# Rock breaker for crusher feed hoppers

**Who needs it, and why**
- Quarries and small mines with a jaw crusher. Oversize rock jams the feed, and today people climb in or wait for an excavator.
- Our buyer builds crushing plants and sells this along with them. His customers have a fitter, but no machine shop.

**Product**
- A hydraulic rock breaker boom on a fixed pedestal beside the hopper, complete with its hammer. It breaks rock and rakes it toward the jaws.

**What it must do**
- Reach 8 m from the slewing axis, all round.
- Strike with the hammer upright out to 6.5 m, and down to 6 m below the deck.
- Carry a hammer of up to 1,000 kg anywhere in its range.
- Press an upright hammer on the rock with 20 kN.
- Hammer supplied: at least 1.5 kJ a blow and 400 blows a minute.
- Half a turn within 35 s.

**Limits and connections**
- Mass with hammer: 6 t at most.
- Foot within 1.4 × 1.4 m on a steel deck. The slewing axis is 0.8 m from the hopper's edge.
- The plant's power unit gives 120 L/min at 25 MPa through pressure, return and drain hoses. One cable brings 24 V control.

**Conditions**
- Outdoors, in rain and rock dust.
- One operator with a remote control, who sees the rock.
- No part of the arm may drop when a hose bursts or power fails.

**Upkeep**
- The chisel is changed on the deck with hand tools within an hour.
- The slewing joint's bolts can be retightened with the arm standing.
- Cylinder bearings, hoses and oil ports in ISO sizes.

**Volume**
- 40 a year.

# The design

**What the far rock asks of the foot**

The worst steady load is the arm stretched level with a 1,000 kg hammer. With estimated masses, the moment at the boom's foot is 9.81 × (1.0 t × 8.3 m + 0.26 t of links × 7.3 m + 0.7 t of dipper and cylinder × 5.8 m + 1.2 t of boom and cylinder × 2.6 m) = about 170 kN m. Pressing 20 kN on a rock at 7.6 m takes 152 kN m the other way, and the arm's weight supplies much of that. The bound for pedestal and slewing ring is a stalled lift at relief pressure, worked out below.

**A bent boom to get past the deck**

The boom is 4.9 m between pins and the dipper 2.66 m. The elbow opens to 32° short of straight, so foot to wrist is 7.29 m. The point lies 2.12 m further, which gives 9.4 m. An upright hammer stands 0.31 m beyond the wrist, at 7.6 m. With the boom 46.6° down, the point reaches 1.3 − 3.56 − 2.66 − 2.10 = −7.0 m.

A straight boom is simpler to weld, but fails here. Even 0.35 m deep, its underside would be 0.45 m high over the turntable's rim, whose top is at 0.59 m. The bent boom passes well above, at 0.86 m.

**Turning all the way round**

A post swung by cylinders covers less than half a circle. I use a bought four-point slewing ring with a 1,000 mm race and inner teeth. A 100 cm³ motor at 16 MPa gives 255 N m; through 20:1 and 83:14 at 85 per cent that is 25.7 kN m, which I rate at 25. The stretched arm has about 115 t m², so it gains 6°/s in half a second, on 12 L/min. A three-passage rotary union with a slip ring keeps hoses and cable from winding up.

The pedestal is an 820 mm drum of 30 mm plate with eleven inner ribs. At 25 MPa the two lift cylinders push 664 kN on a lever of at most 0.725 m: 480 kN m. That gives 480 × 10⁶ / (π × 395² × 30) = 33 MPa in the drum, and 4 × 480 / (24 × 0.922) = 87 kN on the worst M20 bolt of the inner ring. The seam under the flange is stressed more: an estimated 26 MPa for each 100 kN m, or 125 MPa here. The ribs are there to keep the ring's seat from twisting. The bought ring's own moment limit isn't shown yet: before release, its maker must confirm that it bears the 480 kN m. The base plate is 1.2 m square, with twelve M42 anchors.

**Cylinders sized at the ends of their strokes**

Two lift cylinders, 130 mm bore and 80 mm rod, stand outside the boom. One cylinder of equal area would need a 184 mm bore, and would have to stand under the boom. At 20 MPa the pair gives 374 kN m with the arm level and stretched. It keeps 236 at the bottom and 268 at the top, where the arm needs about 110 and 130.

The dipper has one cylinder of the same size. Against the arm's weight it is tightest with the rod right in, pulling: 165 kN × 0.452 m = 75 kN m, against about 51 for the stretched dipper.

Barrel walls are 10 mm: 25 × 130 / 20 = 163 MPa. The dipper's rod is the slenderest. If its whole 2.89 m were an 80 mm rod, it would buckle at about 500 kN; relief pressure pushes 332.

The stroke ends are the stops, so both ends are cushioned by floating bronze rings. With a rod right out, its piston lies on the gland and no relief valve limits the pull. I estimate up to 570 kN on the tilt cylinder, unless the boom is lowered onto a curled hammer. Each piston therefore has an M36 bolt of class 10.9: 570,000 / 865 = 659 MPa, against a proof stress of 830.

**Tilting the hammer through 156°**

A cylinder acting straight on the hammer would lose nearly four fifths of its lever at the ends of such a swing (cos 78° = 0.21). Two 540 mm rockers and a 475 mm link spread the motion. The tilt cylinder, 110 mm bore and 70 mm rod, then gives 33 kN m pulling with its rod in and 20 pushing with it out. A 1,000 kg hammer needs about 11.

**Boxes of plate, bored after welding**

At 40 a year, castings of this size would need patterns for every link. Profile-cut S355 plate needs only programs, and can be thickened where pins enter. The boom is a box of 12 mm plate, the dipper mostly 10 mm. With the arm stretched, the boom's most loaded section is at the rear foot of the dipper cylinder's lugs: 103 kN m / 3.1 × 10⁶ mm³ = 33 MPa. That is low on purpose, because blows and raking make this a fatigue job. The plates' splices are bevelled and welded right through onto backing strips.

Bosses are turned from hollow bar, welded in, and bored in line afterwards, since welding pulls them out of true. The ring's seats are faced after welding too. Pins are 42CrMo4, induction hardened and ground, 80 mm at foot and elbow and 70 mm elsewhere. The links turn on greased bronze bushes behind dust seals. Cylinder eyes have GE 70 spherical bearings, which forgive welded lugs that are slightly out of line.

**A hammer that lives on 120 L/min**

Oil always lifts the piston on its small shoulder: 1,998 mm² × 15 MPa = 30 kN. A spool then feeds the larger shoulder, 3,204 mm², for the blow. Net oil force of 18 kN and about 13 kN of nitrogen over 66 mm make 2.0 kJ; I count on 1.7 after losses. Each blow takes 3,204 × 66 = 211 cm³, so 465 a minute need 98 L/min plus leakage.

Body and heads are 42CrMo4, machined from bar and held by four tie rods. The piston is case-hardened 16MnCr5. Two S355 side plates clamp this cell, and steel stops take the down force.

**Oil and cable**

Three bulkhead ports in the drum's back lead by hoses to the union. Pressure and return go on to a five-section valve bank on a shelf behind the boom; the drain serves the slew motor's case. Six hoses arch to clamped steel tubes on the boom's back. Hoses cross the moving joints. Ports are M27 × 2 to ISO 9974-1. I fit no position sensors, as the operator sees the rock; end switches are another matter, taken up in the last paragraph.

**Putting it together and opening it up**

Weldments are finished and painted first. The union goes into the pedestal, then the ring and turret. Boom, lift cylinders, dipper and linkage are pinned on in that order; the hammer is bolted to its adapter last, with eight M24 bolts. Both ring bolt circles lie outside the drum and are tightened from below. For a new chisel, one spring pin is driven out through holes in the housing's sides, and the two retainer pins that it locks are drawn.

**Against the brief**

- Reach 8 m all round: met, 9.4 m.
- Upright to 6.5 m and 6 m down: met, 7.6 m and 7.0 m.
- 1,000 kg hammer: met on cylinder force, also at the stroke ends. The arm is no crane: another 1,000 kg slung from the point would overload the tilt. Fatigue life of the welds is to be tested.
- 20 kN press: met with the hammer upright. At full reach the dipper needs 56 kN m and has 120; the lift needs 152, even without the arm's weight, and has 233.
- 1.5 kJ and 400 blows: 1.7 kJ and 465 calculated, to be tested.
- Half a turn in 35 s: met, about 31 s.
- 6 t: met on an estimate of 5.2 t, to be weighed.
- Foot: met, 1.2 m square, which ends 0.2 m short of the hopper's edge.
- Supply: met. The hammer uses most of the flow, 98 of 120 L/min plus leakage, so other movements slow down while it strikes.
- One operator: met on the arm's side. The one 24 V cable works all five valve sections, so a remote control can drive every movement.
- No dropping: met. Lift, dipper and tilt have double holding valves on the cylinders, and the slew has a spring brake. Held only by its closed spool, the tilt would let the hammer swing down when one of its hoses burst. The hammer's weight puts at most 20 MPa × 11 / 20 = 11 MPa on the tilt's valve, which is set to open at 25 MPa, so that a shock can't lock oil in the cylinder. Its seat takes a cap 150 mm across: in one of the barrel's 130 mm, the screw holes would leave less than 4 mm of steel before the oil. Only steel tube lies between valve and cylinder.
- Rain and dust: seals and grease are provided; their life is to be tested.
- Chisel within an hour: to be tested.
- Ring bolts: met. Their circles, 922 and 1,078 mm across, lie outside the 820 mm drum, so the heads are reached from below.
- ISO sizes: met. Bearings are 70 × 105 mm (ISO 12240), hoses DN20 and DN12 (ISO 18752), ports M27 × 2 (ISO 9974-1).

One rule is left to the operator. He must not lower the boom onto a hammer or dipper curled against its stop, because nothing on the arm prevents it. This protection is missed: before release, end switches must stop the lowering before either reaches that stop. How early each has to trip, so that the sinking arm halts in time, and how their cables cross the arm's joints are still to be worked out; the model has no such switches. A relief valve can't do this: with the boom level and the hammer curled flat, the arm's weight alone bears on the point with 127 kN m / 3.5 m = 36 kN, which pulls the tilt cylinder with (36 × 2.1 − 10) / 0.103 = about 640 kN.

design.py (build123d, millimetres) builds the pieces and their assembly, and ends with product, the parts list, where each made piece names the folder of its shop programs. Its other words: bodies: what moves as one, the first standing still; joins: how the copies of a body hold; joints: a tree, each at 0 in the pose drawn; stops: copies that meet at the end of a range; loops: pins that close a linkage; couples: gears, screws, belts and cables; cables: drawn only; order: each copy with the way it comes from, and how far; show: about six seconds of the product at work; stands: false if it is held, hung or bolted down; mounted: what a wall, door or bench holds; edge: stands at a table's edge; digs: goes into the ground; yearly: how many are made in a year; spec: the ratings, loads, sizes and flows of such a product; drives: what moves each axis; tools: tool points with their payload. Part 1 of 5:

FILE: design.py
"""Pedestal hydraulic rock breaker boom: slew, boom, dipper and tilt, with a gas-assisted hammer."""
import math
from collections import defaultdict, namedtuple
from contextlib import contextmanager
from functools import cache

from build123d import *

EDGE = 1  # lead-in on bores and shaft ends
WELD_GAP = 0.35  # a cut hole over the boss that is welded into it; seams are MAG fillet welds unless a groove is drawn
# Each splice of boom and dipper is welded right through onto a backing strip, with run-off tabs, and tested by ultrasound:
# a V in the top and bottom plates, a single bevel in the sides. Grooves are drawn without their weld metal
ROOT_FACE, V_BEVEL, SINGLE_BEVEL = 1.5, 35, 50  # the root run melts through this face into the strip; the bevels are in degrees
PRESS = 0.09  # a bush over its seat
# Bolts and screws are class 10.9, tightened to torque; those without a lock washer or lock nut go in with thread locker.

# ---- axes; places in the arm's plane are (reach, height), and each link has its own x along it
FOOT = (0, 1300)
BOOM_LENGTH, BOOM_ANGLE = 4900, 35.4
DIPPER_LENGTH, DIPPER_ANGLE = 2660, -30
LIFT_BASE, LIFT_Y = (460, 740), 280
KNEE, DIPPER_BASE = (2070, 890), (2830, 1085)  # on the boom
HEEL, TILT_BASE, ROCKER_PIVOT = (-590, 305), (440, 630), (2280, 35)  # on the dipper
ROCKER_LENGTH, LINK_LENGTH = 540, 475
ADAPTER_WRIST, ADAPTER_LINK = (310, 300), (-150, 280)  # from the middle of the hammer's flange, x toward the pedestal

# ---- pedestal
BASE_SIDE, BASE_T, BASE_OPENING = 1200, 40, 500
ANCHOR_D, ANCHOR_PITCH = 50, 350  # twelve M42 anchors
DRUM_D, DRUM_T, DRUM_TOP, DRUM_GAP = 820, 30, 400, 20  # the gap is in degrees to each side
HOOP_D, HOOP_T, HOOP_Z = 880, 20, 175
GUSSETS, GUSSET_T, GUSSET_FOOT = 8, 15, 110
DRUM_RIB, DRUM_RIB_STEP, SCALLOP = (110, 20), 30, 15  # inside the drum, from base plate to flange: they keep the ring's seat from twisting
FLANGE_D, FLANGE_BORE, FLANGE_T = 1020, 510, 50
PORT_PLATE_T, PORT_PLATE_X, SOCKET_Z = 40, 348, 105
HAND_HOLE, HAND_HOLE_AT, COVER_LAP, COVER_T, COVER_BOLT = (145, 145), (-20, 253), 20, 6, (78, 78)  # on the port plate
SUPPLY_Z, BULKHEAD_Y = (235, 295, 355), 103  # pressure, return and drain, at the union and in the port plate
BRIDGE_W, BRIDGE_T, BRIDGE_TOP = 240, 20, 170

# ---- slewing ring, drive and rotary union
RING_D, RING_RACE, RING_H, RING_STEP = 1122, 1000, 90, 10
RING_INNER_PCD, RING_OUTER_PCD, RING_BOLTS, RING_THREAD = 922, 1078, 24, 35  # both circles are tightened from below, outside the drum
RING_PILOT, RING_PLAY = 5, 0.2  # both seats are faced this deep after welding, flat to 0.15, and leave a pilot for their ring
MODULE, RING_TEETH, PINION_TEETH, SHIFT, BACKLASH, FACE_WIDTH = 10, 83, 14, 0.5, 0.6, 80
DRIVE_X = MODULE * (RING_TEETH - PINION_TEETH) / 2
DRIVE_SPIGOT, DRIVE_PLAY, DRIVE_SHAFT, DRIVE_PCD, DRIVE_BOLTS = 200, 0.1, 100, 258, 8  # spigot and pilots keep the backlash within 0.4 to 0.8
DRIVE_STACK = [(290, 25), (205, 130), (220, 230), (190, 100), (150, 180)]  # flange, bearings, gears, brake, motor
MOTOR_BLOCK, MOTOR_PORT_Y = (130, 150, 60), 50
UNION_D, UNION_H, UNION_FLANGE, UNION_PCD, UNION_SPINDLE = 160, 310, (220, 20), 192, 100
ROTOR_D, ROTOR_PCD, ROTOR_PORT_PCD, SLIP_RING = 150, 128, 64, (80, 90)
DRIVER_D, DRIVER_BORE, DRIVER_T = 280, 110, 10  # it covers the hole that the union lifts out through
DOWEL, DOWEL_X, DRIVER_FORK, DRIVER_PLAY = (20, 50), -165, (200, 60), 2  # a pin in a fork turns the rotor, and leaves it free all other ways
UNION_FLOAT, DUST_RING = 5, (270, 235, 7)  # the driver rides this high over the turntable, on sponge rubber

# ---- turret
RING_Z = DRUM_TOP + FLANGE_T - RING_PILOT
TABLE_Z = RING_Z + RING_STEP + RING_H
TABLE_D, TABLE_T, TABLE_NOSE = 1120, 50, (510, 360)
TABLE_BOTTOM = TABLE_Z - RING_PILOT
TABLE_TOP = TABLE_BOTTOM + TABLE_T
CHEEK_Y, CHEEK_T, CHEEK_REAR, CHEEK_FOOT_R, LIFT_LUG_R = 205, 30, -360, 112, 95
CHEEK_FRONT, CHEEK_BACK = [(385, 835), (240, 1175)], [(-135, 1230), (CHEEK_REAR, 1140)]
LIFT_LUG_FOOT = (290, 500)
CHEEK_BOLTS = [(-280, 1050), (-280, 1095), (50, 670), (50, 720), (50, 770)]  # fixing points for the site's earth strap and grease line
RATING_PLATE, RATING_PLATE_AT = (100, 75, 1), (95, 1140)
WEB_T, FRONT_WEB, REAR_WEB = 20, (250, 310), (-180, 450)  # reach and height
REAR_WINDOW, REAR_WINDOW_Z = (360, 230), 225
WEB_DRAIN = 60  # a half-round notch in the front web's foot lets water out from round the union
MANIFOLD, MANIFOLD_X, MANIFOLD_GALLERY, MANIFOLD_BOLT = (130, 120, 60), 800, 28, 45  # under the shelf
SHELF_END, SHELF_W, SHELF_T, SHELF_TOP, SHELF_NOTCH = 980, 600, 12, 1100, 155
BRACE, BRACE_WALL, BRACE_FOOT = 60, 4, (290, 790)
VALVE_X, VALVE_BODY, VALVE_PITCH, VALVE_ROW, VALVE_SUPPLY_Y, VALVE_FEET = 640, (140, 400, 130), 50, 30, 165, (50, 120)
ACTUATOR, BOX_X, BOX, BOX_FEET = (80, 44, 70), 930, (80, 320, 110), (25, 140)

# ---- pivots: pin -> seat of the bush, length of the bush, boss, boss in a fork
Pivot = namedtuple("Pivot", "seat bush boss fork")
PIVOT = {80: Pivot(95, 80, 160, 170), 70: Pivot(85, 70, 130, 150)}
PIN_UNDER, BUSH_OVER = 0.04, 0.15  # pressing closes a bush by 0.08
SEAL_W, WASHER_T, END_PLAY = 6, 4, 0.5  # the bosses are faced to width as they are bored
SHIM_D, SHIM_T = 100, 2  # beside each cylinder eye between lugs: a pack of 0.5 to 4, chosen at assembly and drawn as one
FOOT_WIDTH, PIVOT_WIDTH, FORK_BOSS = 400, 280, 60
FOOT_FORK = FOOT_WIDTH / 2 + WASHER_T + END_PLAY
FORK = PIVOT_WIDTH / 2 + WASHER_T + END_PLAY
KEEPER, KEEPER_PITCH, KEEPER_EDGE, KEEPER_BITE = (90, 35, 10), 60, 20, 8  # it lies in a slot of its pin
PIN_NOSE, PIN_TAIL = 3, 22
CAP_T, ROCKER_CAP_D, ROCKER_SEAT, GREASE_BOLT = 20, 100, 60, (20, 2.5, 50)  # the cap bridges the end of its pin
KNEE_CAP_D, KNEE_CAP_T = 95, 20  # it bridges the end of its pin, and bears on the ring of the bearing

# ---- boom; its corners lie on the inner faces of the top and bottom plates
BOOM_T, BOOM_INSIDE, BOOM_FLANGE = 12, 290, 338
BOOM_FOOT_R, BOOM_SHOULDER = 100, (110, 272)
BOOM_CROWN, BOOM_CROWN_R, BOOM_BELLY, BOOM_BELLY_R = (2040, 1237), 890, (2235, 600), 1900
BOOM_NOSE_TOP, BOOM_NOSE_BOTTOM, BOOM_NOSE_R, BOOM_EYE_R = (5030, 93), (5030, -122), 105, 100
BOOM_FRONT_SEAM = 3180
BOOM_REAR_SEAM = 850  # the knee plate is as long as the cutting table allows
BOOM_TOP_SEAMS, BOOM_BOTTOM_SEAMS = (260, 2450, 4540), (490, 2810, 4520)
BAFFLES, BAFFLE_T, BAFFLE_HOLE = (950, 2500, 2850, 4490), 8, 60  # two carry the ends of the lugs, the last closes the nose
BACKING_W, BACKING_T, BACKING_ANGLE, BACKING_ANGLE_AT = 40, 6, (25, 3, 560), (980, 3400)
DOUBLER_T, DOUBLER_INSET, FOOT_DOUBLER_END, FORK_DOUBLER_END = 15, 8, 260, 4280  # the fork's doubler laps 250 over the closed box
NOSE_DOUBLER, NOSE_DOUBLER_T = [(4540, 235), (4520, 65)], 8
KNEE_BOSS, KNEE_TUBE = (150, 120), (150, 25)
KNEE_SPIGOT, KNEE_BEVEL = 10, 23  # each boss backs and bevels a seam through the tube's whole wall
KNEE_LOCK, KNEE_LOCK_AT, KNEE_LOCK_ANGLE, KNEE_LOCK_SEAT = 22, 55, 140, (44, 4)  # a cross bolt on the far side keeps the pin from turning
BOOM_LUG_T, BOOM_LUG_R, BOOM_LUG_FOOT = 25, 80, (2480, 2860)

# ---- dipper
DIPPER_T, DIPPER_INSIDE, DIPPER_FLANGE = 10, 220, 260
DIPPER_BACK, DIPPER_HEEL_FOOT, DIPPER_BELLY, DIPPER_BELLY_R = (-100, 628), (-250, -8), (-20, -102), 100
DIPPER_NOSE, DIPPER_SEAM, DIPPER_NOSE_T = (DIPPER_LENGTH, -12, 90), 2135, 15
HEEL_T, HEEL_R, HEEL_PEAK, HEEL_Y, HEEL_LIP = 20, 95, (-535, 536), 125, 20
DIPPER_TOP_SEAM, DIPPER_BOTTOM_SEAM = 1990, 1840  # staggered against the sides' seam, and clear of the wear plate
DIPPER_BAFFLE = 480  # under the front end of the lugs
WEAR_PLATE, WEAR_PLATE_X = (640, 220, 15), 2240
TILT_LUG_T, TILT_LUG_R, TILT_LUG_RING, TILT_LUG_FOOT, TILT_LUG_CREST = 15, 85, 35, (-90, 490), (240, 695)

# ---- tilt linkage and adapter
ROCKER_T, ROCKER_EYE, ROCKER_BAR = 30, 130, (80, 20)
LINK_T, LINK_W, LINK_Y, LINK_WEB = 25, 90, 70, (230, 12)
HAMMER_FLANGE, HAMMER_FLANGE_T, HAMMER_BOLT_X, HAMMER_BOLT_Y = (510, 480), 28, (-195, -65, 65, 195), 205  # both flanges are faced after welding
ADAPTER_T, ADAPTER_R, ADAPTER_WAIST, ADAPTER_RING = 25, 90, 180, 60
RIB_X, RIB_T, ADAPTER_RIB, HOUSING_RIB = 118, 15, (55, 100), (90, 170)

# ---- cylinders, along z from the base pin
# Both ends are cushioned: over the last 38 mm a tapered spigot of the piston enters a floating bronze ring, and the oil that is shut in
# leaves by two throttle slots in the ring's seat face. With the ring's gap they pass the pump's whole flow at under 200 bar, so no cushion can stall its cylinder
# and multiply the supply pressure. Oil that comes in lifts the ring off its seat, and passes round it and through its notches.
Size = namedtuple("Size", "bore rod tube head screw pcd flange nose flat ways")
LARGE, SMALL = Size(130, 80, 150, 196, 16, 164, 30, 25, 65, 4), Size(110, 70, 130, 166, 14, 140, 25, 20, 65, 8)
EYE_R, EYE_T, EYE_FOOT, EYE_ROOT, NECK_D = 78, 60, 100, 70, 100
EYE_BEVEL, EYE_LAND = 40, 6  # a K groove on the eye's foot: welded from both sides, back-gouged, right through
NECK_STUB = 12  # the rod is friction welded to this stub over its whole section; drawn after the upset, with the flash taken off
EYE_PIN, EYE_BALL, EYE_SEAT, EYE_RACE, EYE_RING = 70, 92, 105, 40, 65  # bearing GE 70 HO, ISO 12240
CLIP_GROOVE, CLIP_W, CLIP_T = 108, 5, 2.5  # a light flat-wire circlip, as the eyes carry no thrust
EYE_GAP = EYE_RING / 2 + SHIM_T + END_PLAY  # from the middle of an eye to the face of its fork
Ram = namedtuple("Ram", "size front closed neck stop")  # gland's front and rod pin when closed, from the base pin; lengths of the rod's neck and the piston's stop collar
# The dipper cylinder's collar ends its stroke with the tool 120 short of the boom, at any tilt
LIFT, CROWD, TILT = Ram(LARGE, 1485, 1635, 40, 0), Ram(LARGE, 1535, 1805, 160, 45), Ram(SMALL, 1330, 1465, 30, 0)
ROD_UNDER, GUIDE_OVER = 0.1, 0.1  # the rod as ground, before the chrome; its bush before pressing
PISTON_PLAY, SPIGOT_PLAY, BARREL_PLAY = 0.6, 0.08, 0.2  # steel to steel beside a guide; a spigot with an O-ring; the cap in the honed bore
CAP_GROOVE, CAP_ROOT = 7, (0.5, 5)  # the cap's seam is open through the whole wall; a low step sets its root gap, and melts in the root run
REGISTER, REGISTER_PLAY, HEAD_GROOVE = (1.5, 7, 5), 0.06, 9  # the barrel's end is cut true to its bore and centres the head; its run-out lies in the weld groove
CAP_LENGTH, CAP_SPIGOT, CAP_FLAT, CAP_PORT, CAP_RECESS = 90, 8, 75, 38, 74
CAP_TAPER = 8  # every cap is as thick as the large barrel, for the holding valve's screws, and tapers to its own
HEAD_LENGTH, HEAD_PORT, HEAD_FLAT, HEAD_OVER, HEAD_SOCKET, HEAD_LEAD, BEVEL = 100, 56, 3, 2, 15, 4, 5  # both guide tapes stay in the honed bore
GLAND_SPIGOT, GLAND_SCREWS, GUIDE_WALL, GUIDE_LENGTH, GLAND_WAY = 80, 8, 5, 35, 14
# With the rod right out the piston lies on the gland, and no relief valve limits the pull on its bolt, on the gland and on the gland's screws.
PISTON_LENGTH, PISTON_WEB, HUB_WALL, SPEAR_D, PISTON_BOLT = 70, 45, 7, 66, (36, 3, 130)  # the bolt's head passes through the cushion ring
CUSHION, CUSHION_TAPER, CUSHION_PLAY, CUSHION_RING, CUSHION_FLOAT, CUSHION_NOTCH = 45, (2, 18), 0.3, (6, 20), 0.5, (20, 4)
THROTTLE = (3, 1)  # width and depth of each slot
CLIP_LIP, GALLERY_OVER, ROD_LEAD = 3, 4, (2, 5.5)  # the last is the 20 degree cone on which a rod enters its seals
ROD_SEAL, BUFFER_SEAL, WIPER, PISTON_SEAL, WEAR_RING = (7.5, 10), (7.5, 6.3), (4, 6), (7.5, 10), (1.5, 15)  # depth and width of the room for each
BACK_UP = 1.5  # a hard, scarf-cut ring beside a seal, which closes the gap behind it
STEP_SEAL, STEP_RING = (5, 5.5), 1.6  # the room for a PTFE ring of that wall on the hammer's piston, and for the O-ring that presses it on
WIPER_MOUTH = (2.5, 3)  # the land on a wiper's air side stands so far off the rod, for its lip, and is so long; ISO 6195
RING_LEAD = (1.5, 4.5)  # the 18 degree cone at the mouth of each bore that an O-ring enters
O_RING, O_GROOVE, LIP = 4, (3, 5.5), 1.1  # LIP: how far a seal is drawn into what it presses on
HOLDING_FOOT, HOLDING_BODY, HOLDING_SCREWS = (20, 66, 72), (75, 84, 150), (23, 24)
HOLDING_PORT_X = 22
HOLDING_LEAN = 12  # each lift cylinder's cap is turned so far outward: its valve clears the cheek by 15 with the barrel rolled on its bearings

# ---- oil lines; ports are M27 x 2 to ISO 9974-1: the stud's ring seals on a milled face or a spot face
# Hoses are compact spiral hose to ISO 18752, 28 MPa, which bends to a radius of 120 in DN20.
WORKING_BAR, RELIEF_BAR, HAMMER_BAR, FEED_FORCE = 200, 250, 190, 20000  # the last presses the tool on the rock
PORT, PORT_PITCH, PORT_DEPTH, STUD, SPOT_FACE = 27, 2, 19, 16, (13, 1)  # a spot face is so much wider than its thread, and so deep
TUBE_D, TUBE_WALL, TUBE_BEND, HOSE_D, SMALL_HOSE_D = 25, 3, 60, 30, 22
FITTING_BORE, FERRULE, ELBOW_RISE, TUBE_SOCKET, BANJO_D = 15, (4, 50), 38, 20, 40
STUD_HEX, HOSE_HEX, TUBE_HEX = 32, 36, 46  # nuts to ISO 8434-1: 20S on the hoses, 25S on the tubes
HOSE_END, ELBOW_ARM, TUBE_NUT, COUPLING = 86, 85, 45, 95
BAR_T, BAR_W, CLAMP_W, CLAMP_BASE, CLAMP_CAP, CLAMP_PITCH, CLAMP_LENGTH = 20, 40, 30, 18, 21, 33, 50  # clamps to DIN 3015-1, group 3
TUBE_PITCH, STAGGER = 60, 60  # no two nuts stand side by side
TUBE_RISE = BAR_T + CLAMP_BASE
BOOM_CLAMPS, BOOM_TUBE_START = (900, 1560, 3200, 3930, 4330), 800
CROWD_TUBE_END, TILT_TUBE_END, HAMMER_TUBE_END = 1700, 4380, 4690
DIPPER_TUBE, DIPPER_CLAMPS, SHUT_OFF = [(1030, 195), (1080, 276), (1880, 125)], (140, 590), (80, 60, 42)
LIFT_TUBE_TURN, TILT_TUBE_DROP = (640, 540, 490, 390), (600, 205, 30, -70)
TILT_LEAN, TILT_CLAMPS = 45, (950, 475)  # the holding valve's tubes lie so far to each side of the barrel's top; places of the head tube's clamp and of theirs
BARREL_CLAMP = 800  # on the lift and dipper cylinders
NIPPLE = (14, 1.5, 9)  # thread, pitch and length, DIN 71412

# ---- hammer, z up from the underside of its flange
SIDE_T, SIDE_HALF, SIDE_BUMP, SIDE_WAIST, SIDE_FOOT = 20, 240, [(240, -435), (350, -555), (340, -665)], (-770, -900), (195, -1215)
CROSS_BOLT_X, CROSS_BOLT_Z, SPACER, INSPECTION_HOLE = 152, (-227, -790, -1080), (50, 8), (-33, -497, 40)
SPACER_SHORT = 1  # so that the cross bolts clamp the power cell between the side plates
DRIFT_HOLE = 25  # in line with each lock pin, so that the tool is changed inside the housing
KEY, KEY_Z, LEDGE, THRUST_STOP = (25, 80, 25), (-140, -930), (200, 30, 30), (100, 60, 30)  # the stops take the boom's whole down force
CELL_PLAY = 0.2  # the cell's flanks are machined, and so are keys, ledge and stop once they are welded to their side plate
CELL, CELL_TOP, VALVE_FACE, TIE_XY, TIE_D, TIE_PITCH, TIE_THREAD = 220, -85, 138, 80, 30, 2, 50
BACK_HEAD, SLEEVE, BODY, SEAL_HOUSING, FRONT_HEAD = 215, 50, 315, 195, 305
BODY_Z = CELL_TOP - BACK_HEAD - SLEEVE - BODY
FRONT_Z = BODY_Z - SEAL_HOUSING - FRONT_HEAD
GAS_D, GAS_DEPTH, GAS_SPIGOT, CHAMBER_D, CHAMBER_SPIGOT, GROOVE_D = 140, 150, 15, 124, 20, 132
STEM_D, COLLAR_D, TAIL_D, STRIKE_D, COLLAR_PLAY, GUIDE_PLAY, STRIKER_ROOT = 100, 112, 92, 80, 0.08, 0.1, 1.2
STRIKER = [(STRIKE_D, 80), (STRIKE_D, STEM_D, 10), (STEM_D, 205), (COLLAR_D, 70), (STEM_D, 35), (COLLAR_D, 45), (TAIL_D, 210)]
# 150 bar lifts the piston with 30 kN: enough for nitrogen charged to 16.5 bar and warmed to 60 C (21 kN) and for 25 bar in the return (8 kN).
BLOW = 66  # the working stroke: 1.7 kJ after the losses in passages and spool, 465 times a minute, on 110 L/min
# In a blank blow the lower collar runs into a tapered pocket under the supply chamber, and the oil shut in there stops it.
# A relief groove between that pocket and the spigot's O-ring is drilled to the accumulator's port, so the ring sees supply pressure only.
DASHPOT, DASHPOT_PLAY, DASHPOT_SPIGOT = 20, (0.12, 0.6), 35  # the play is at the pocket's floor and at its mouth
SPIGOT_END_PLAY = 0.3  # over the seal housing's spigot, so that the tie rods clamp the joint faces alone
DASHPOT_START = DASHPOT_SPIGOT + SPIGOT_END_PLAY
RELIEF_GROOVE, RELIEF_Z, RELIEF_X = (3, 8), 21, -85
LOWER_CHAMBER, PILOT_GROOVE, RETURN_GROOVE, UPPER_CHAMBER = (DASHPOT_SPIGOT + DASHPOT, 91), (124, 134), (151, 169), 259  # heights in the body
GUIDE, IMPACT_ROOM, BREATHER = 97, 112, (8, 100)
# A groove ahead of each pack of seals is drilled to the return, so that no seal sees working pressure.
LEAK_GROOVE, LEAK_X, LEAK_D, LEAK_WAY, LEAK_REACH, LEAK_RING, LEAK_PLUG = (8, 10), 75, 8, 14, 86, (16, 2.5), (10, 1, 8)
TOOL_D, TOOL_LENGTH, TOOL_FLAT, TOOL_FLAT_R, TOOL_TIP, TOOL_TAPER, TOOL_DROP = 100, 860, 41.5, 23, 6, 14, 40
BUSH_D, BUSH_BORE, BUSH_PILOT, THRUST_BORE, THRUST_T, UPPER_BUSH, LOWER_BUSH, BUSH_FLANGE = 130, 101, 10, 84, 50, 125, 105, (150, 40)
PILOT_PLAY = 0.4  # of the seal housing on the upper tool bush
TOOL_LEAD, BUSH_LEAD = 3, 5
RETAINER_D, RETAINER_Y, RETAINER_DEPTH, LOCK_PIN, LOCK_X, LOCK_BITE = 40, 62, 160, 12, 90, 4
VALVE_BOX, VALVE_BOX_Z, HAMMER_PORT_Z = (88, 200, 345), 25, 100
SUPPLY_Y, SPOOL_Y, DRAIN_Y, RETURN_Y = -41, 10, 48, 57  # from the body's middle: supply gallery, spool, drain passage, return gallery
SPOOL = [(48, 94), (38, 10), (18, 56), (38, 14)]  # down, it vents by 4 mm all round; up, it feeds by 9
SPOOL_Z, SPOOL_STROKE, SPOOL_PLAY, SPOOL_GROOVE, BORE_PLUG = 137, 14, 0.04, (54, 36), 36
VENT_Z, UPPER_PORT_Z, FEED_Z = 231, 277, 320
VALVE_SCREW_Y, VALVE_SCREW_Z, SPOOL_CAP, SPOOL_CAP_PCD = 85, (80, 185, 270), (86, 15), 68
PASSAGE_D, DRAIN_D, PILOT_D, FACE_RING, WIDE_RING = 33, 16, 13, (30, 2.5), (40, 2.5)  # the blow's oil has 850 mm2 or more all the way
BUFFER_D, BUFFER_SEAT, BUFFER_SQUEEZE = 110, 8, 5
GAS_PORT_Z = 130  # above the top spacer, so that the charging chuck goes on inside the housing
ACCUMULATOR, ACCUMULATOR_FLANGE, ACCUMULATOR_BOLT, ACCUMULATOR_PILOT, ACCUMULATOR_BORE = (108, 100), (130, 25), 48, 8, 28
LOCK_WASHER = {24: (39, 25.3, 3.4), 30: (47, 31.4, 6.6)}  # wedge-locking pairs: outside, bore, thickness


# ---------------------------------------------------------------- ways of building a piece
UP, DOWN = (0, 0, 1), (0, 0, -1)
ON_FACE = (Align.CENTER, Align.CENTER, Align.MIN)
TWIST_DRILL = 25
COARSE = {6: 1, 8: 1.25, 10: 1.5, 12: 1.75, 14: 2, 16: 2, 20: 2.5, 24: 3}
Drilling = namedtuple("Drilling", "at along d depth blind pitch thread", defaults=(False, 0, 0))
Bevel = namedtuple("Bevel", "a b face angle depth")


def tapped(at, way, d, thread, pitch=None, depth=None):
    """A blind thread, drilled three pitches further unless it goes on as a passage."""
    pitch = pitch or COARSE[d]
    return Drilling(at, way, d, depth or thread + 3 * pitch, True, pitch, thread)


def port(at, way, depth=None):
    return tapped(at, way, PORT, PORT_DEPTH, PORT_PITCH, depth)


def sunk(hole):
    """A port in a rolled or sawn face begins on the floor of its spot face."""
    return hole._replace(at=tuple(Vector(hole.at) + Vector(hole.along) * SPOT_FACE[1]), depth=hole.depth - SPOT_FACE[1])


def spot_face(hole):
    return Drilling(tuple(Vector(hole.at) - Vector(hole.along) * SPOT_FACE[1]), hole.along, hole.d + SPOT_FACE[0], SPOT_FACE[1])


def spot_faced(*ports):
    return [*map(spot_face, ports), *ports]


def through(points, t, d):
    return [Drilling((*p, t), DOWN, d, t) for p in points]


def tapped_through(points, t, d, pitch=None):
    return [Drilling((*p, t), DOWN, d, t, False, pitch or COARSE[d], t) for p in points]


def polar(r, angle, centre=(0, 0)):
    return centre[0] + r * math.cos(math.radians(angle)), centre[1] + r * math.sin(math.radians(angle))


def heading(a, b):
    return math.degrees(math.atan2(b[1] - a[1], b[0] - a[0]))


def along(a, b, run, aside=0):
    """The point `run` from a toward b, and `aside` to the left of that line."""
    return polar(aside, heading(a, b) + 90, polar(run, heading(a, b), a))


def at_x(a, b, x):
    """The point of the line through a and b that has this x."""
    return x, a[1] + (b[1] - a[1]) * (x - a[0]) / (b[0] - a[0])


def crossing(a, b, c, d):
    """Where the lines ab and cd meet."""
    first, second = (b[1] - a[1]) / (b[0] - a[0]), (d[1] - c[1]) / (d[0] - c[0])
    return at_x(a, b, (c[1] - a[1] + first * a[0] - second * c[0]) / (first - second))


def included(a, b, opposite):
    """The angle between the sides a and b of a triangle."""
    return math.degrees(math.acos((a * a + b * b - opposite * opposite) / (2 * a * b)))


def circle_of(d, count, start=0):
    return [polar(d / 2, start + k * 360 / count) for k in range(count)]


def corners(x, y):
    return [(x, y), (-x, y), (-x, -y), (x, -y)]


def belt(posts, closed=True):
    """Lines and arcs round posts: (x, y) is a corner, (x, y, r) a circle that is passed turning left, or right if r < 0."""
    posts = [(*p, 0)[:3] for p in posts]
    runs = []
    for a, b in zip(posts, posts[1:] + posts[:closed]):
        way = heading(a, b) - math.degrees(math.asin((b[2] - a[2]) / math.dist(a[:2], b[:2])))
        runs.append((polar(a[2], way - 90, a), polar(b[2], way - 90, b), way))
    edges = []
    for k, (start, end, way) in enumerate(runs):
        edges.append((start, end))
        post = posts[(k + 1) % len(posts)]
        if post[2] and (closed or k + 1 < len(runs)):
            next_start, _, next_way = runs[(k + 1) % len(runs)]
            turn = (next_way - way) % 360 - 360 * (post[2] < 0)
            edges.append((end, polar(post[2], way + turn / 2 - 90, post), next_start))
    return edges


def rounding(a, b, c, r):
    """The post that rounds corner b between a and c."""
    turn = (heading(b, c) - heading(a, b) + 180) % 360 - 180
    r = math.copysign(r, turn)
    return (*along(b, a, r * math.tan(math.radians(turn / 2)), -r), r)


def rounded(points, r):
    return [rounding(points[k - 1], p, points[(k + 1) % len(points)], r) for k, p in enumerate(points)]


def draw(edges):
    """A sketch bounded by lines (two points) and arcs (three)."""
    with BuildSketch() as sketch:
        add(Face(Wire([Edge.make_line(*edge) if len(edge) == 2 else Edge.make_three_point_arc(*edge) for edge in edges])))
    return sketch.sketch


def outline(posts):
    return draw(belt(posts))


def disc(d, at=(0, 0)):
    with BuildSketch() as sketch:
        with Locations(at):
            Circle(d / 2)
    return sketch.sketch


def panel(length, width, r=0, at=(0, 0)):
    points = [(at[0] + x, at[1] + y) for x, y in corners(length / 2, width / 2)]
    return outline(rounded(points, r) if r else points)


def common(a, b):
    with BuildSketch() as sketch:
        add(a)
        add(b, mode=Mode.INTERSECT)
    return sketch.sketch


def without(a, *others):
    with BuildSketch() as sketch:
        add(a)
        for other in others:
            add(other, mode=Mode.SUBTRACT)
    return sketch.sketch


def beyond(top, bottom, way):
    """All that lies ahead of a seam (way 1) or behind it (way -1)."""
    far = 2 * BOOM_LENGTH
    return outline([along(top, bottom, run, aside) for run, aside in ((-far, 0), (far, 0), (far, way * far), (-far, way * far))])


def drill(holes):
    """Cuts holes in the part being built; a blind one ends in the drill's point, or flat if it is too wide for a twist drill."""
    patterns = defaultdict(list)
    for hole in holes:
        patterns[hole[2:]].append(Plane(hole.at, z_dir=hole.along))
    for (d, depth, blind, pitch, thread), mouths in patterns.items():
        r = (d - pitch) / 2
        wall = [(d / 2, 0), (d / 2, depth)] if thread in (0, depth) else [(d / 2, 0), (d / 2, thread), (r, thread), (r, depth)]
        section = Plane.XZ * outline([(0, 0), *wall, (0, depth + (blind and 2 * r <= TWIST_DRILL) * r / math.tan(math.radians(59)))]).face()
        with Locations(*mouths):
            add(Solid.revolve(section, 360, Axis.Z), mode=Mode.SUBTRACT)


def stack(steps, z=0, mode=Mode.ADD):
    """Adds round steps of (d, length) to the part being built, from z upward, or cuts them."""
    for d, length in steps:
        with Locations((0, 0, z)):
            Cylinder(d / 2, length, align=ON_FACE, mode=mode)
        z += length


def hexagon(across, height, at=Plane.XY):
    with BuildSketch(at) as section:
        RegularPolygon(across / 2, 6, major_radius=False)
    extrude(section.sketch, amount=height, dir=at.z_dir)


def ring_about_z(points, mode=Mode.ADD, roots=()):
    """Revolves a section of (r, z) in the part being built; roots are (corner, radius)."""
    points = [p for k, p in enumerate(points) if p[0] or points[k - 1][0] or points[(k + 1) % len(points)][0]]
    with BuildSketch(Plane.XZ) as section:
        Polygon(*points, align=None)
        for corner, radius in roots:
            fillet(section.vertices().sort_by_distance(corner)[0], radius)
    revolve(section.sketch, axis=Axis.Z, mode=mode)


def finished(builder, **features):
    """The built part, with the features that its maker needs to know."""
    part = builder.part
    part.features = {"holes": (), **features}
    return part


def weld_bevel(a, b, face, angle, depth):
    """Its root runs from a to b; seen from the face that it opens to, the metal lies to the left."""
    return Bevel(Vector(a), Vector(b), Vector(face), angle, depth)


def cut_bevels(bevels):
    """Cuts weld bevels in the part being built."""
    for a, b, face, angle, depth in bevels:
        run, high = (b - a).normalized(), depth + EDGE
        with BuildSketch(Plane((a + b) / 2, x_dir=face.cross(run), z_dir=run)) as groove:
            Polygon((-EDGE, 0), (0, 0), (high * math.tan(math.radians(angle)), high), (-EDGE, high), align=None)
        extrude(groove.sketch, amount=(b - a).length / 2 + 2 * depth, both=True, mode=Mode.SUBTRACT)


def side_bevel(a, b, t, side):
    """The single bevel of a side plate that lies to the left of ab, open to the outside on the near (-1) or far side."""
    z = ROOT_FACE if side > 0 else t - ROOT_FACE
    return weld_bevel(*[(*a, z), (*b, z)][::side], (0, 0, side), SINGLE_BEVEL, t - ROOT_FACE)


def plate(shape, t, windows=(), bores=(), holes=(), seat=None, bevels=()):
    """A plate from z = 0 to t: outline, cut windows, bores (x, y, d) with lead-ins, drilled holes, a faced seat as a section (r, z), and weld bevels."""
    with BuildPart() as piece:
        extrude(shape, amount=t, dir=UP)
        cut_bevels(bevels)
        if windows:
            extrude([window.face() for window in windows], amount=t, dir=UP, mode=Mode.SUBTRACT)
        if seat:
            ring_about_z(seat, Mode.SUBTRACT)
        for x, y, d in bores:
            with Locations((x, y, 0)):
                Cylinder(d / 2, t, align=ON_FACE, mode=Mode.SUBTRACT)
                Cone(d / 2 + EDGE, d / 2, EDGE, align=ON_FACE, mode=Mode.SUBTRACT)
            with Locations((x, y, t - EDGE)):
                Cone(d / 2, d / 2 + EDGE, EDGE, align=ON_FACE, mode=Mode.SUBTRACT)
        drill(holes)
    return finished(piece, shape=shape, t=t, windows=windows, bores=bores, holes=holes, bevels=bevels)


def contour(steps, edge):
    """(r, z) along steps of (d, length), or (d, d, length) for a cone; both ends chamfered by edge (negative in a bore)."""
    points, z = [], 0
    for step in steps:
        for point in ((step[0] / 2, z), (step[-2] / 2, z + step[-1])):
            if point not in points[-1:]:
                points.append(point)
        z += step[-1]
    if edge and len(steps[0]) == 2 and steps[0][0]:
        points[:1] = [(points[0][0] - edge, 0), (points[0][0], abs(edge))]
    if edge and len(steps[-1]) == 2 and steps[-1][0]:
        points[-1:] = [(points[-1][0], z - abs(edge)), (points[-1][0] - edge, z)]
    return points


def turned(outside, inside=None, edge=EDGE, holes=(), flats=(), roots=()):
    """A round piece on z = 0: steps outside and in the bore, then flats (y, z0, z1: all beyond y goes) and holes."""
    outer = contour(outside, edge)
    inner = contour(inside, -edge) if inside else [(0, 0), (0, outer[-1][1])]
    with BuildPart() as piece:
        ring_about_z([*outer, *inner[::-1]], roots=roots)
        for y, z0, z1 in flats:
            size = 2 * max(r for r, _ in outer)
            with Locations((0, y + math.copysign(size / 2, y), z0)):
                Box(size, size, z1 - z0, align=ON_FACE, mode=Mode.SUBTRACT)
        drill(holes)
    return finished(piece, outer=outer, inner=inner if inside else None, holes=holes, flats=flats)


def strip(posts, t, width, spliced=(False, False)):
    """A plate of that width, centred on z = 0, bent along posts; its thickness lies to the left of the path.
    An end that is spliced is bevelled."""
    near = belt(posts, closed=False)
    first, last = near[0], near[-1]
    far = belt([along(*first, 0, t), *((x, y, r - t) for x, y, r in posts[1:-1]), along(*last[::-1], 0, -t)], closed=False)
    section = draw([*near, (near[-1][-1], far[-1][-1]), *(e[::-1] for e in far[::-1]), (far[0][0], near[0][0])])
    bevels = []
    for end, run, way, wanted in zip((first[0], last[1]), (first, last), (1, -1), spliced):
        if wanted:
            face, root = polar(1, heading(*run) + 90), polar(ROOT_FACE, heading(*run) + 90, end)
            bevels.append(weld_bevel((*root, -way * width / 2), (*root, way * width / 2), face, V_BEVEL, t - ROOT_FACE))
    with BuildPart() as piece:
        extrude(section, amount=width / 2, both=True)
        cut_bevels(bevels)
    return finished(piece, path=near, radii=[p[2] for p in posts[1:-1]], t=t, width=width, bevels=bevels)


def sawn(d, length, wall=0, holes=()):
    """A length of round bar or tube on z = 0."""
    with BuildPart() as piece:
        Cylinder(d / 2, length, align=ON_FACE)
        if wall:
            Cylinder(d / 2 - wall, length, align=ON_FACE, mode=Mode.SUBTRACT)
        drill(holes)
    return finished(piece, d=d, length=length, wall=wall, holes=holes)


def pipe(points, radius=TUBE_BEND, d=TUBE_D, wall=TUBE_WALL):
    """A steel tube bent through points."""
    with BuildPart() as piece:
        with BuildLine() as path:
            FilletPolyline(*points, radius=radius) if len(points) > 2 else Line(*points)
        with BuildSketch(Plane(points[0], z_dir=Vector(points[1]) - Vector(points[0]))):
            Circle(d / 2)
            Circle(d / 2 - wall, mode=Mode.SUBTRACT)
        sweep(path=path.line)
    return finished(piece, points=points, d=d, wall=wall, radius=radius)


# ---------------------------------------------------------------- pedestal
def make_base_plate():
    rows = [k * ANCHOR_PITCH for k in (-1.5, -0.5, 0.5, 1.5)]
    anchors = [(x, y) for x in rows for y in rows if max(abs(x), abs(y)) == rows[-1]]
    return plate(panel(BASE_SIDE, BASE_SIDE, 40), BASE_T, [disc(BASE_OPENING), *(disc(ANCHOR_D, p) for p in anchors)])


def make_drum():
    r = DRUM_D / 2
    ends = [polar(1, way * (DRUM_GAP - 90), polar(r, way * DRUM_GAP)) for way in (1, -1)]
    return strip([ends[0], (0, 0, r), ends[1]], DRUM_T, DRUM_TOP - BASE_T)


BULKHEADS = [(BULKHEAD_Y, z - BASE_T) for z in SUPPLY_Z]
SITE_PORTS, INNER_PORTS = ([sunk(port((*p, z), way, PORT_PLATE_T)) for p in BULKHEADS] for z, way in ((PORT_PLATE_T, DOWN), (0, UP)))
COVER_BOLTS = [(HAND_HOLE_AT[0] + x, HAND_HOLE_AT[1] + y) for x, y in corners(*COVER_BOLT)]


def make_port_plate():
    """Closes the drum at the back, and is its bulkhead: three ports are tapped right through it, and the control cable ends here."""
    width, height, sink = 2 * (polar(DRUM_D / 2 - DRUM_T, DRUM_GAP)[1] - 1), DRUM_TOP - BASE_T, SPOT_FACE[1]
    holes = tapped_through([(0, SOCKET_Z - BASE_T)], PORT_PLATE_T, 25, 1.5) + [tapped((*p, PORT_PLATE_T), DOWN, 8, 18) for p in COVER_BOLTS]
    holes += [spot_face(hole) for hole in SITE_PORTS + INNER_PORTS]
    holes += [hole._replace(depth=PORT_PLATE_T - 2 * sink, thread=PORT_PLATE_T - 2 * sink, blind=False) for hole in SITE_PORTS]
    return plate(panel(width, height, at=(0, height / 2)), PORT_PLATE_T, [panel(*HAND_HOLE, 40, HAND_HOLE_AT)], holes=holes)


def make_hand_hole_cover():
    return plate(panel(*(side + 2 * COVER_LAP for side in HAND_HOLE), 12, HAND_HOLE_AT), COVER_T, [disc(9, p) for p in COVER_BOLTS])


DRUM_RIB_R = DRUM_D / 2 - DRUM_T - DRUM_RIB[0]


def make_bridge():
    """A slot in each end passes a rib."""
    slots = [panel(DRUM_RIB[1] + 2, 2 * DRUM_RIB[0] + 2, at=(0, way * (DRUM_D / 2 - DRUM_T))) for way in (1, -1)]
    shape = without(common(disc(DRUM_D - 2 * DRUM_T - WELD_GAP), panel(BRIDGE_W, DRUM_D)), *slots)
    return plate(shape, BRIDGE_T, [disc(SLIP_RING[0] + 10)], holes=tapped_through(circle_of(UNION_PCD, 4, 45), BRIDGE_T, 12))


def make_drum_rib():
    """Its outer corners clear the drum's ring seams."""
    width, height = DRUM_RIB[0] - WELD_GAP / 2, DRUM_TOP - BASE_T
    return plate(outline([(0, 0), (width - SCALLOP, 0), (width, SCALLOP), (width, height - SCALLOP), (width - SCALLOP, height), (0, height)]), DRUM_RIB[1])


def make_base_gusset():
    height, top = HOOP_Z - BASE_T, (HOOP_D - DRUM_D) / 2 - 5
    return plate(outline([(0, 15), (15, 0), (GUSSET_FOOT, 0), (GUSSET_FOOT, 15), (top, height), (0, height)]), GUSSET_T)


def make_hoop():
    return plate(disc(HOOP_D), HOOP_T, [disc(DRUM_D + WELD_GAP)])


INNER_RING_D = RING_RACE - 0.1
INNER_BOLTS = circle_of(RING_INNER_PCD, RING_BOLTS, 180 / RING_BOLTS)
FLANGE_PILOT, TABLE_PILOT = INNER_RING_D + RING_PLAY, RING_RACE - RING_PLAY


def make_ring_flange():
    """The inner ring stands on its faced seat, inside the rim."""
    r, floor = FLANGE_PILOT / 2, FLANGE_T - RING_PILOT
    seat = [(0, floor), (r, floor), (r, FLANGE_T - EDGE), (r + EDGE, FLANGE_T), (0, FLANGE_T)]
    return plate(disc(FLANGE_D), FLANGE_T, [disc(FLANGE_BORE)], holes=through(INNER_BOLTS, floor, 22), seat=seat)


# ---------------------------------------------------------------- turret
TEETH_NIPPLE = (*polar(MODULE * RING_TEETH / 2, 55), TABLE_T)  # over the ring's teeth, and clear of the lift hoses


def make_turntable():
    """The outer ring lies on its faced seat, round the spigot; the drive's bore is cut from the same zero."""
    reach, half = TABLE_NOSE
    r, pilot = 20, TABLE_PILOT / 2
    holes = tapped_through(circle_of(RING_OUTER_PCD, RING_BOLTS), TABLE_T, 20)
    holes += tapped_through([(DRIVE_X + x, y) for x, y in circle_of(DRIVE_PCD, DRIVE_BOLTS, 22.5)], TABLE_T, 16)
    holes += [nipple_hole(TEETH_NIPPLE, DOWN, TABLE_T), *through([(DOWEL_X, 0)], TABLE_T, DOWEL[0])]
    shape = outline([(0, 0, TABLE_D / 2), (r - reach, half - r, r), (0, 0, TABLE_D / 2), (r - reach, r - half, r)])
    seat = [(pilot - EDGE, 0), (TABLE_D, 0), (TABLE_D, RING_PILOT), (pilot, RING_PILOT), (pilot, EDGE)]
    return plate(shape, TABLE_T, [disc(UNION_FLANGE[0] + 6)], [(DRIVE_X, 0, DRIVE_SPIGOT + DRIVE_PLAY)], holes, seat)


def make_rating_plate():
    return plate(panel(*RATING_PLATE[:2], 5), RATING_PLATE[2])


def make_cheek():
    shape = outline([(CHEEK_REAR, TABLE_TOP), (LIFT_LUG_FOOT[1], TABLE_TOP), (*LIFT_BASE, LIFT_LUG_R), *CHEEK_FRONT, (*FOOT, CHEEK_FOOT_R), *CHEEK_BACK])
    return plate(shape, CHEEK_T, [disc(PIVOT[80].fork + WELD_GAP, FOOT), disc(PIVOT[70].fork + WELD_GAP, LIFT_BASE)], holes=tapped_through(CHEEK_BOLTS, CHEEK_T, 12))


def keeper_holes(centre, d, toward):
    """Where the two bolts of a keeper stand beside a pin."""
    return [along(centre, polar(1, toward, centre), d / 2 - KEEPER_BITE + KEEPER_EDGE, way * KEEPER_PITCH / 2) for way in (1, -1)]


def lug(posts, t, pin, d, toward):
    return plate(outline(posts), t, bores=[(*pin, d)], holes=tapped_through(keeper_holes(pin, d, toward), t, 12))


def make_lift_lug():
    return lug([*((u, TABLE_TOP) for u in LIFT_LUG_FOOT), (*LIFT_BASE, LIFT_LUG_R)], CHEEK_T, LIFT_BASE, EYE_PIN, -90)


def make_front_web():
    height = FRONT_WEB[1]
    return plate(without(panel(2 * CHEEK_Y, height, at=(0, height / 2)), disc(WEB_DRAIN)), WEB_T)


def make_rear_web():
    height = REAR_WEB[1]
    return plate(panel(2 * CHEEK_Y, height, at=(0, height / 2)), WEB_T, [panel(*REAR_WINDOW, 40, (0, REAR_WINDOW_Z))])


def make_shelf():
    shape = without(panel(SHELF_END + CHEEK_REAR, SHELF_W, 20, ((SHELF_END - CHEEK_REAR) / 2, 0)), disc(2 * SHELF_NOTCH, (DRIVE_X, 0)))
    feet = [(VALVE_X + x, y) for x, y in corners(*VALVE_FEET)], [(BOX_X + x, y) for x, y in corners(*BOX_FEET)]
    hose_ways = [disc(56, (VALVE_X, way * VALVE_SUPPLY_Y)) for way in (1, -1)]
    holes = through(feet[0], SHELF_T, 11) + through(feet[1], SHELF_T, 6.6)
    holes += tapped_through([(MANIFOLD_X, way * MANIFOLD_BOLT) for way in (1, -1)], SHELF_T, 10)
    return plate(shape, SHELF_T, hose_ways, holes=holes)


BRACE_LENGTH = (SHELF_TOP - SHELF_T - BRACE_FOOT[1]) * math.sqrt(2)


def make_brace():
    """Square tube along x, mitred under the shelf."""
    with BuildPart() as piece:
        with BuildSketch(Plane.YZ):
            RectangleRounded(BRACE, BRACE, 2 * BRACE_WALL)
            RectangleRounded(BRACE - 2 * BRACE_WALL, BRACE - 2 * BRACE_WALL, BRACE_WALL, mode=Mode.SUBTRACT)
        extrude(amount=BRACE_LENGTH + BRACE)
        split(bisect_by=Plane((BRACE_LENGTH, 0, 0), z_dir=(1, 1, 0)), keep=Keep.BOTTOM)
    return piece.part


def make_union_driver():
    """A disc on the rotor, with a fork that lies loosely round the turntable's pin."""
    reach, width = DRIVER_FORK
    slot = DOWEL[0] + DRIVER_PLAY
    with BuildSketch() as shape:
        Circle(DRIVER_D / 2)
        add(panel(reach, width, 8, (-reach / 2, 0)))
        with Locations((-reach, 0)):
            SlotOverall(2 * (reach + DOWEL_X + DOWEL[0]), slot, mode=Mode.SUBTRACT)
    return plate(shape.sketch, DRIVER_T, [disc(DRIVER_BORE)], holes=through(circle_of(ROTOR_PCD, 4), DRIVER_T, 9))


def manifold_ports(side):
    """The two ports in one end of the manifold, or in its middle (side 0)."""
    width, _, t = MANIFOLD
    return [sunk(port((side * width / 2, y, t / 2), (-side, 0, 0), width / 2 + 5) if side else port((0, y, t), DOWN, t / 2))
            for y in (-MANIFOLD_GALLERY, MANIFOLD_GALLERY)]


def make_lift_manifold():
    """Two galleries, each fed in its middle and open at both ends, share the oil between the lift cylinders."""
    holes = through([(way * MANIFOLD_BOLT, 0) for way in (1, -1)], MANIFOLD[2], 11)
    holes += spot_faced(*manifold_ports(-1), *manifold_ports(0), *manifold_ports(1))
    with BuildPart() as piece:
        Box(*MANIFOLD, align=ON_FACE)
        drill(holes)
    return finished(piece, holes=holes)


# ---------------------------------------------------------------- pivots
def pivot_boss(d, length, ends=2):
    """A boss with a seat for a bush and a dust seal in one end or both. An end without one closes round the pin, as a shoulder."""
    size = PIVOT[d]
    seat = (size.seat, size.bush + SEAL_W)
    return turned([(size.boss, length)], [*[seat] * (ends - 1), (d + (10 if ends > 1 else 1), length - ends * seat[1]), seat])


def fork_boss(d, length, keeper=False):
    holes = [tapped((*p, length), DOWN, 12, 24) for p in keeper_holes((0, 0), d, 90)] if keeper else []
    return turned([(PIVOT[d].fork, length)], [(d, length)], holes=holes)


CHEEK_BOSS = 55
KNUCKLE_BOSS = PIVOT_WIDTH / 2 - EYE_GAP


def make_foot_boss():
    return pivot_boss(80, FOOT_WIDTH)


def make_elbow_boss():
    return pivot_boss(80, PIVOT_WIDTH)


def make_wrist_boss():
    return pivot_boss(70, PIVOT_WIDTH)


def make_knuckle_boss():
    return pivot_boss(70, KNUCKLE_BOSS, ends=1)


def make_fork_boss():
    return fork_boss(80, FORK_BOSS)


def make_fork_keeper_boss():
    return fork_boss(80, FORK_BOSS, keeper=True)


def make_cheek_boss():
    return fork_boss(70, CHEEK_BOSS)


def make_heel_boss():
    return fork_boss(70, HEEL_Y - EYE_GAP, keeper=True)


def make_adapter_ring():
    return fork_boss(70, ADAPTER_RING)


def make_adapter_keeper_ring():
    return fork_boss(70, ADAPTER_RING, keeper=True)


def make_dipper_lug_ring():
    return fork_boss(70, TILT_LUG_RING, keeper=True)


def knee_boss(holes=()):
    """Its spigot enters the cross tube, and its bevel opens the seam down to the root."""
    d, length = KNEE_BOSS
    outside = [(d - 2 * KNEE_TUBE[1] - WELD_GAP, KNEE_SPIGOT), (d - 2 * KNEE_BEVEL, d, KNEE_BEVEL), (d, length - KNEE_BEVEL)]
    return turned(outside, [(70, KNEE_SPIGOT + length)], holes=holes)


def make_knee_boss():
    return knee_boss()

def make_knee_lock_boss():
    r, z = KNEE_BOSS[0] / 2, KNEE_SPIGOT + KNEE_BOSS[1] - KNEE_LOCK_AT
    return knee_boss([*(Drilling((0, way * r, z), (0, -way, 0), *KNEE_LOCK_SEAT) for way in (1, -1)), Drilling((0, r, z), (0, -1, 0), KNEE_LOCK, 2 * r)])


def bush(d):
    size, groove = PIVOT[d], 8
    land = (d + BUSH_OVER, (size.bush - groove) / 2)
    return turned([(size.seat + PRESS, size.bush)], [land, (d + 3, groove), land])


def make_bush_80():
    return bush(80)


def make_bush_70():
    return bush(70)


def thrust_washer(d):
    return plate(disc(PIVOT[d].boss), WASHER_T, [disc(d + 0.5)])


def make_thrust_washer_80():
    return thrust_washer(80)


def make_thrust_washer_70():
    return thrust_washer(70)


def make_eye_shim():
    return plate(disc(SHIM_D), SHIM_T, [disc(EYE_PIN + 0.5)])


def grease_way(end, way, d, depth, first):
    """Along a pin from one end, and out under a bush; `first` is the thread at its mouth."""
    return [first((0, 0, end), (0, 0, way), depth + 3), Drilling((d / 2, 0, end + way * depth), (-1, 0, 0), 5, d / 2)]


def nipple_hole(at, way, depth):
    return tapped(at, way, NIPPLE[0], NIPPLE[2] + 3, NIPPLE[1], depth)


def kept_pin(d, span, fork=None):
    """A pin through a fork `span` wide, slotted for its keeper; greased from both ends if bushes run on it inside `fork`."""
    length, slot = PIN_NOSE + span + PIN_TAIL, PIN_NOSE + span
    holes = []
    if fork:
        to_bush = span / 2 - fork + END_PLAY + WASHER_T + SEAL_W + PIVOT[d].bush / 2
        holes = grease_way(0, 1, d, PIN_NOSE + to_bush, nipple_hole) + grease_way(length, -1, d, PIN_TAIL + to_bush, nipple_hole)
    return turned([(d - PIN_UNDER, length)], edge=2, holes=holes, flats=[(d / 2 - KEEPER_BITE - 0.2, slot - 0.3, slot + KEEPER[2] + 0.3)])


FOOT_SPAN, ELBOW_SPAN = 2 * (FOOT_FORK + FORK_BOSS), 2 * (FORK + FORK_BOSS)
ADAPTER_SPAN = 2 * (FORK + ADAPTER_RING)
LIFT_SPAN = CHEEK_BOSS + 2 * EYE_GAP + CHEEK_T
CROWD_SPAN, TILT_SPAN = 2 * (EYE_GAP + BOOM_LUG_T), 2 * (EYE_GAP + TILT_LUG_T + TILT_LUG_RING)
KNEE_SPAN = 2 * LIFT_Y + EYE_RING
CLAMP_GAP = 0.5  # a clamped pin is this much short of its caps


def make_foot_pin():
    return kept_pin(80, FOOT_SPAN, FOOT_FORK)


def make_elbow_pin():
    return kept_pin(80, ELBOW_SPAN, FORK)


def make_adapter_pin():
    return kept_pin(70, ADAPTER_SPAN, FORK)


def make_lift_pin():
    return kept_pin(70, LIFT_SPAN)


def make_boom_lug_pin():
    return kept_pin(70, CROWD_SPAN)


def make_heel_pin():
    return kept_pin(70, 2 * HEEL_Y)


def make_dipper_lug_pin():
    return kept_pin(70, TILT_SPAN)


def make_knee_pin():
    """Its caps clamp both bearings against the bosses; the cross hole lies in the neutral plane."""
    d, length = 70 - PIN_UNDER, KNEE_SPAN - 2 * CLAMP_GAP
    lock = Drilling((0, d / 2, length + CLAMP_GAP - EYE_RING - KNEE_LOCK_AT), (0, -1, 0), KNEE_LOCK, d)
    return turned([(d, length)], edge=2, holes=[tapped((0, 0, 0), UP, 20, 35), tapped((0, 0, length), DOWN, 20, 35), lock])


def make_rocker_pin():
    """Both rockers are clamped against its shoulders."""
    end = (ROCKER_SEAT - PIN_UNDER, ROCKER_T - CLAMP_GAP)
    length = 2 * (FORK + end[1])
    depth = end[1] + END_PLAY + WASHER_T + SEAL_W + PIVOT[70].bush / 2

    def bolt_hole(at, way, deep):
        return tapped(at, way, 20, 35, depth=deep)
    holes = grease_way(0, 1, 70, depth, bolt_hole) + grease_way(length, -1, 70, depth, bolt_hole)
    return turned([end, (70 - PIN_UNDER, 2 * FORK), end], holes=holes)


def make_keeper():
    length, width, t = KEEPER
    return plate(panel(length, width, 4, (0, width / 2)), t, holes=through([(way * KEEPER_PITCH / 2, KEEPER_EDGE) for way in (1, -1)], t, 13))


def make_knee_cap():
    return plate(disc(KNEE_CAP_D), KNEE_CAP_T, holes=through([(0, 0)], KNEE_CAP_T, 22))


def make_rocker_cap():
    return plate(disc(ROCKER_CAP_D), CAP_T, holes=through([(0, 0)], CAP_T, 22))


# ---------------------------------------------------------------- boom
BOOM_FOOT_POST = (0, 0, -BOOM_FOOT_R)
BOOM_SOLE = belt([BOOM_BELLY, BOOM_FOOT_POST], closed=False)[0][1]
BOOM_INSTEP = belt([BOOM_FOOT_POST, BOOM_SHOULDER], closed=False)[0][0]
SHOULDER_POST = rounding(BOOM_INSTEP, BOOM_SHOULDER, BOOM_CROWN, BOOM_FOOT_R)
CROWN_POST = rounding(BOOM_SHOULDER, BOOM_CROWN, BOOM_NOSE_TOP, BOOM_CROWN_R)
BELLY_POST = rounding(BOOM_NOSE_BOTTOM, BOOM_BELLY, BOOM_SOLE, BOOM_BELLY_R)
NOSE_POSTS = [rounding(BOOM_CROWN, BOOM_NOSE_TOP, BOOM_NOSE_BOTTOM, BOOM_NOSE_R), rounding(BOOM_NOSE_TOP, BOOM_NOSE_BOTTOM, BOOM_BELLY, BOOM_NOSE_R)]


def boom_lines(x):
    """Top and bottom line of the leg that x lies on, each from foot to nose."""
    return ((BOOM_SHOULDER, BOOM_CROWN), (BOOM_SOLE, BOOM_BELLY)) if x < KNEE[0] else ((BOOM_CROWN, BOOM_NOSE_TOP), (BOOM_BELLY, BOOM_NOSE_BOTTOM))


def boom_top(x, rise=0):
    line = boom_lines(x)[0]
    return polar(rise, heading(*line) + 90, at_x(*line, x))


def boom_bottom(x):
    return at_x(*boom_lines(x)[1], x)


def station(lines, x):
    """Top and bottom end of a line that runs square across a tapered box."""
    apex, top = crossing(*lines[0], *lines[1]), at_x(*lines[0], x)
    return top, along(apex, lines[1][0], math.dist(apex, top))


def boom_station(x):
    return station(boom_lines(x), x)


@cache
def boom_outline():
    return outline([BOOM_FOOT_POST, SHOULDER_POST, CROWN_POST, *NOSE_POSTS, BELLY_POST])


def boss_hole(d, at):
    return disc(d + WELD_GAP, at)


def make_boom_foot_side():
    return plate(common(boom_outline(), beyond(*boom_station(BOOM_REAR_SEAM), -1)), BOOM_T, [boss_hole(PIVOT[80].boss, (0, 0))])


def boom_knee_side(side):
    edges = boom_station(BOOM_REAR_SEAM), boom_station(BOOM_FRONT_SEAM)[::-1]
    shape = without(boom_outline(), *(beyond(*edge, -1) for edge in edges))
    return plate(shape, BOOM_T, [boss_hole(KNEE_BOSS[0], KNEE)], bevels=[side_bevel(*edge, BOOM_T, side) for edge in edges])


def make_boom_knee_side():
    return boom_knee_side(-1)


def make_far_boom_knee_side():
    return boom_knee_side(1)
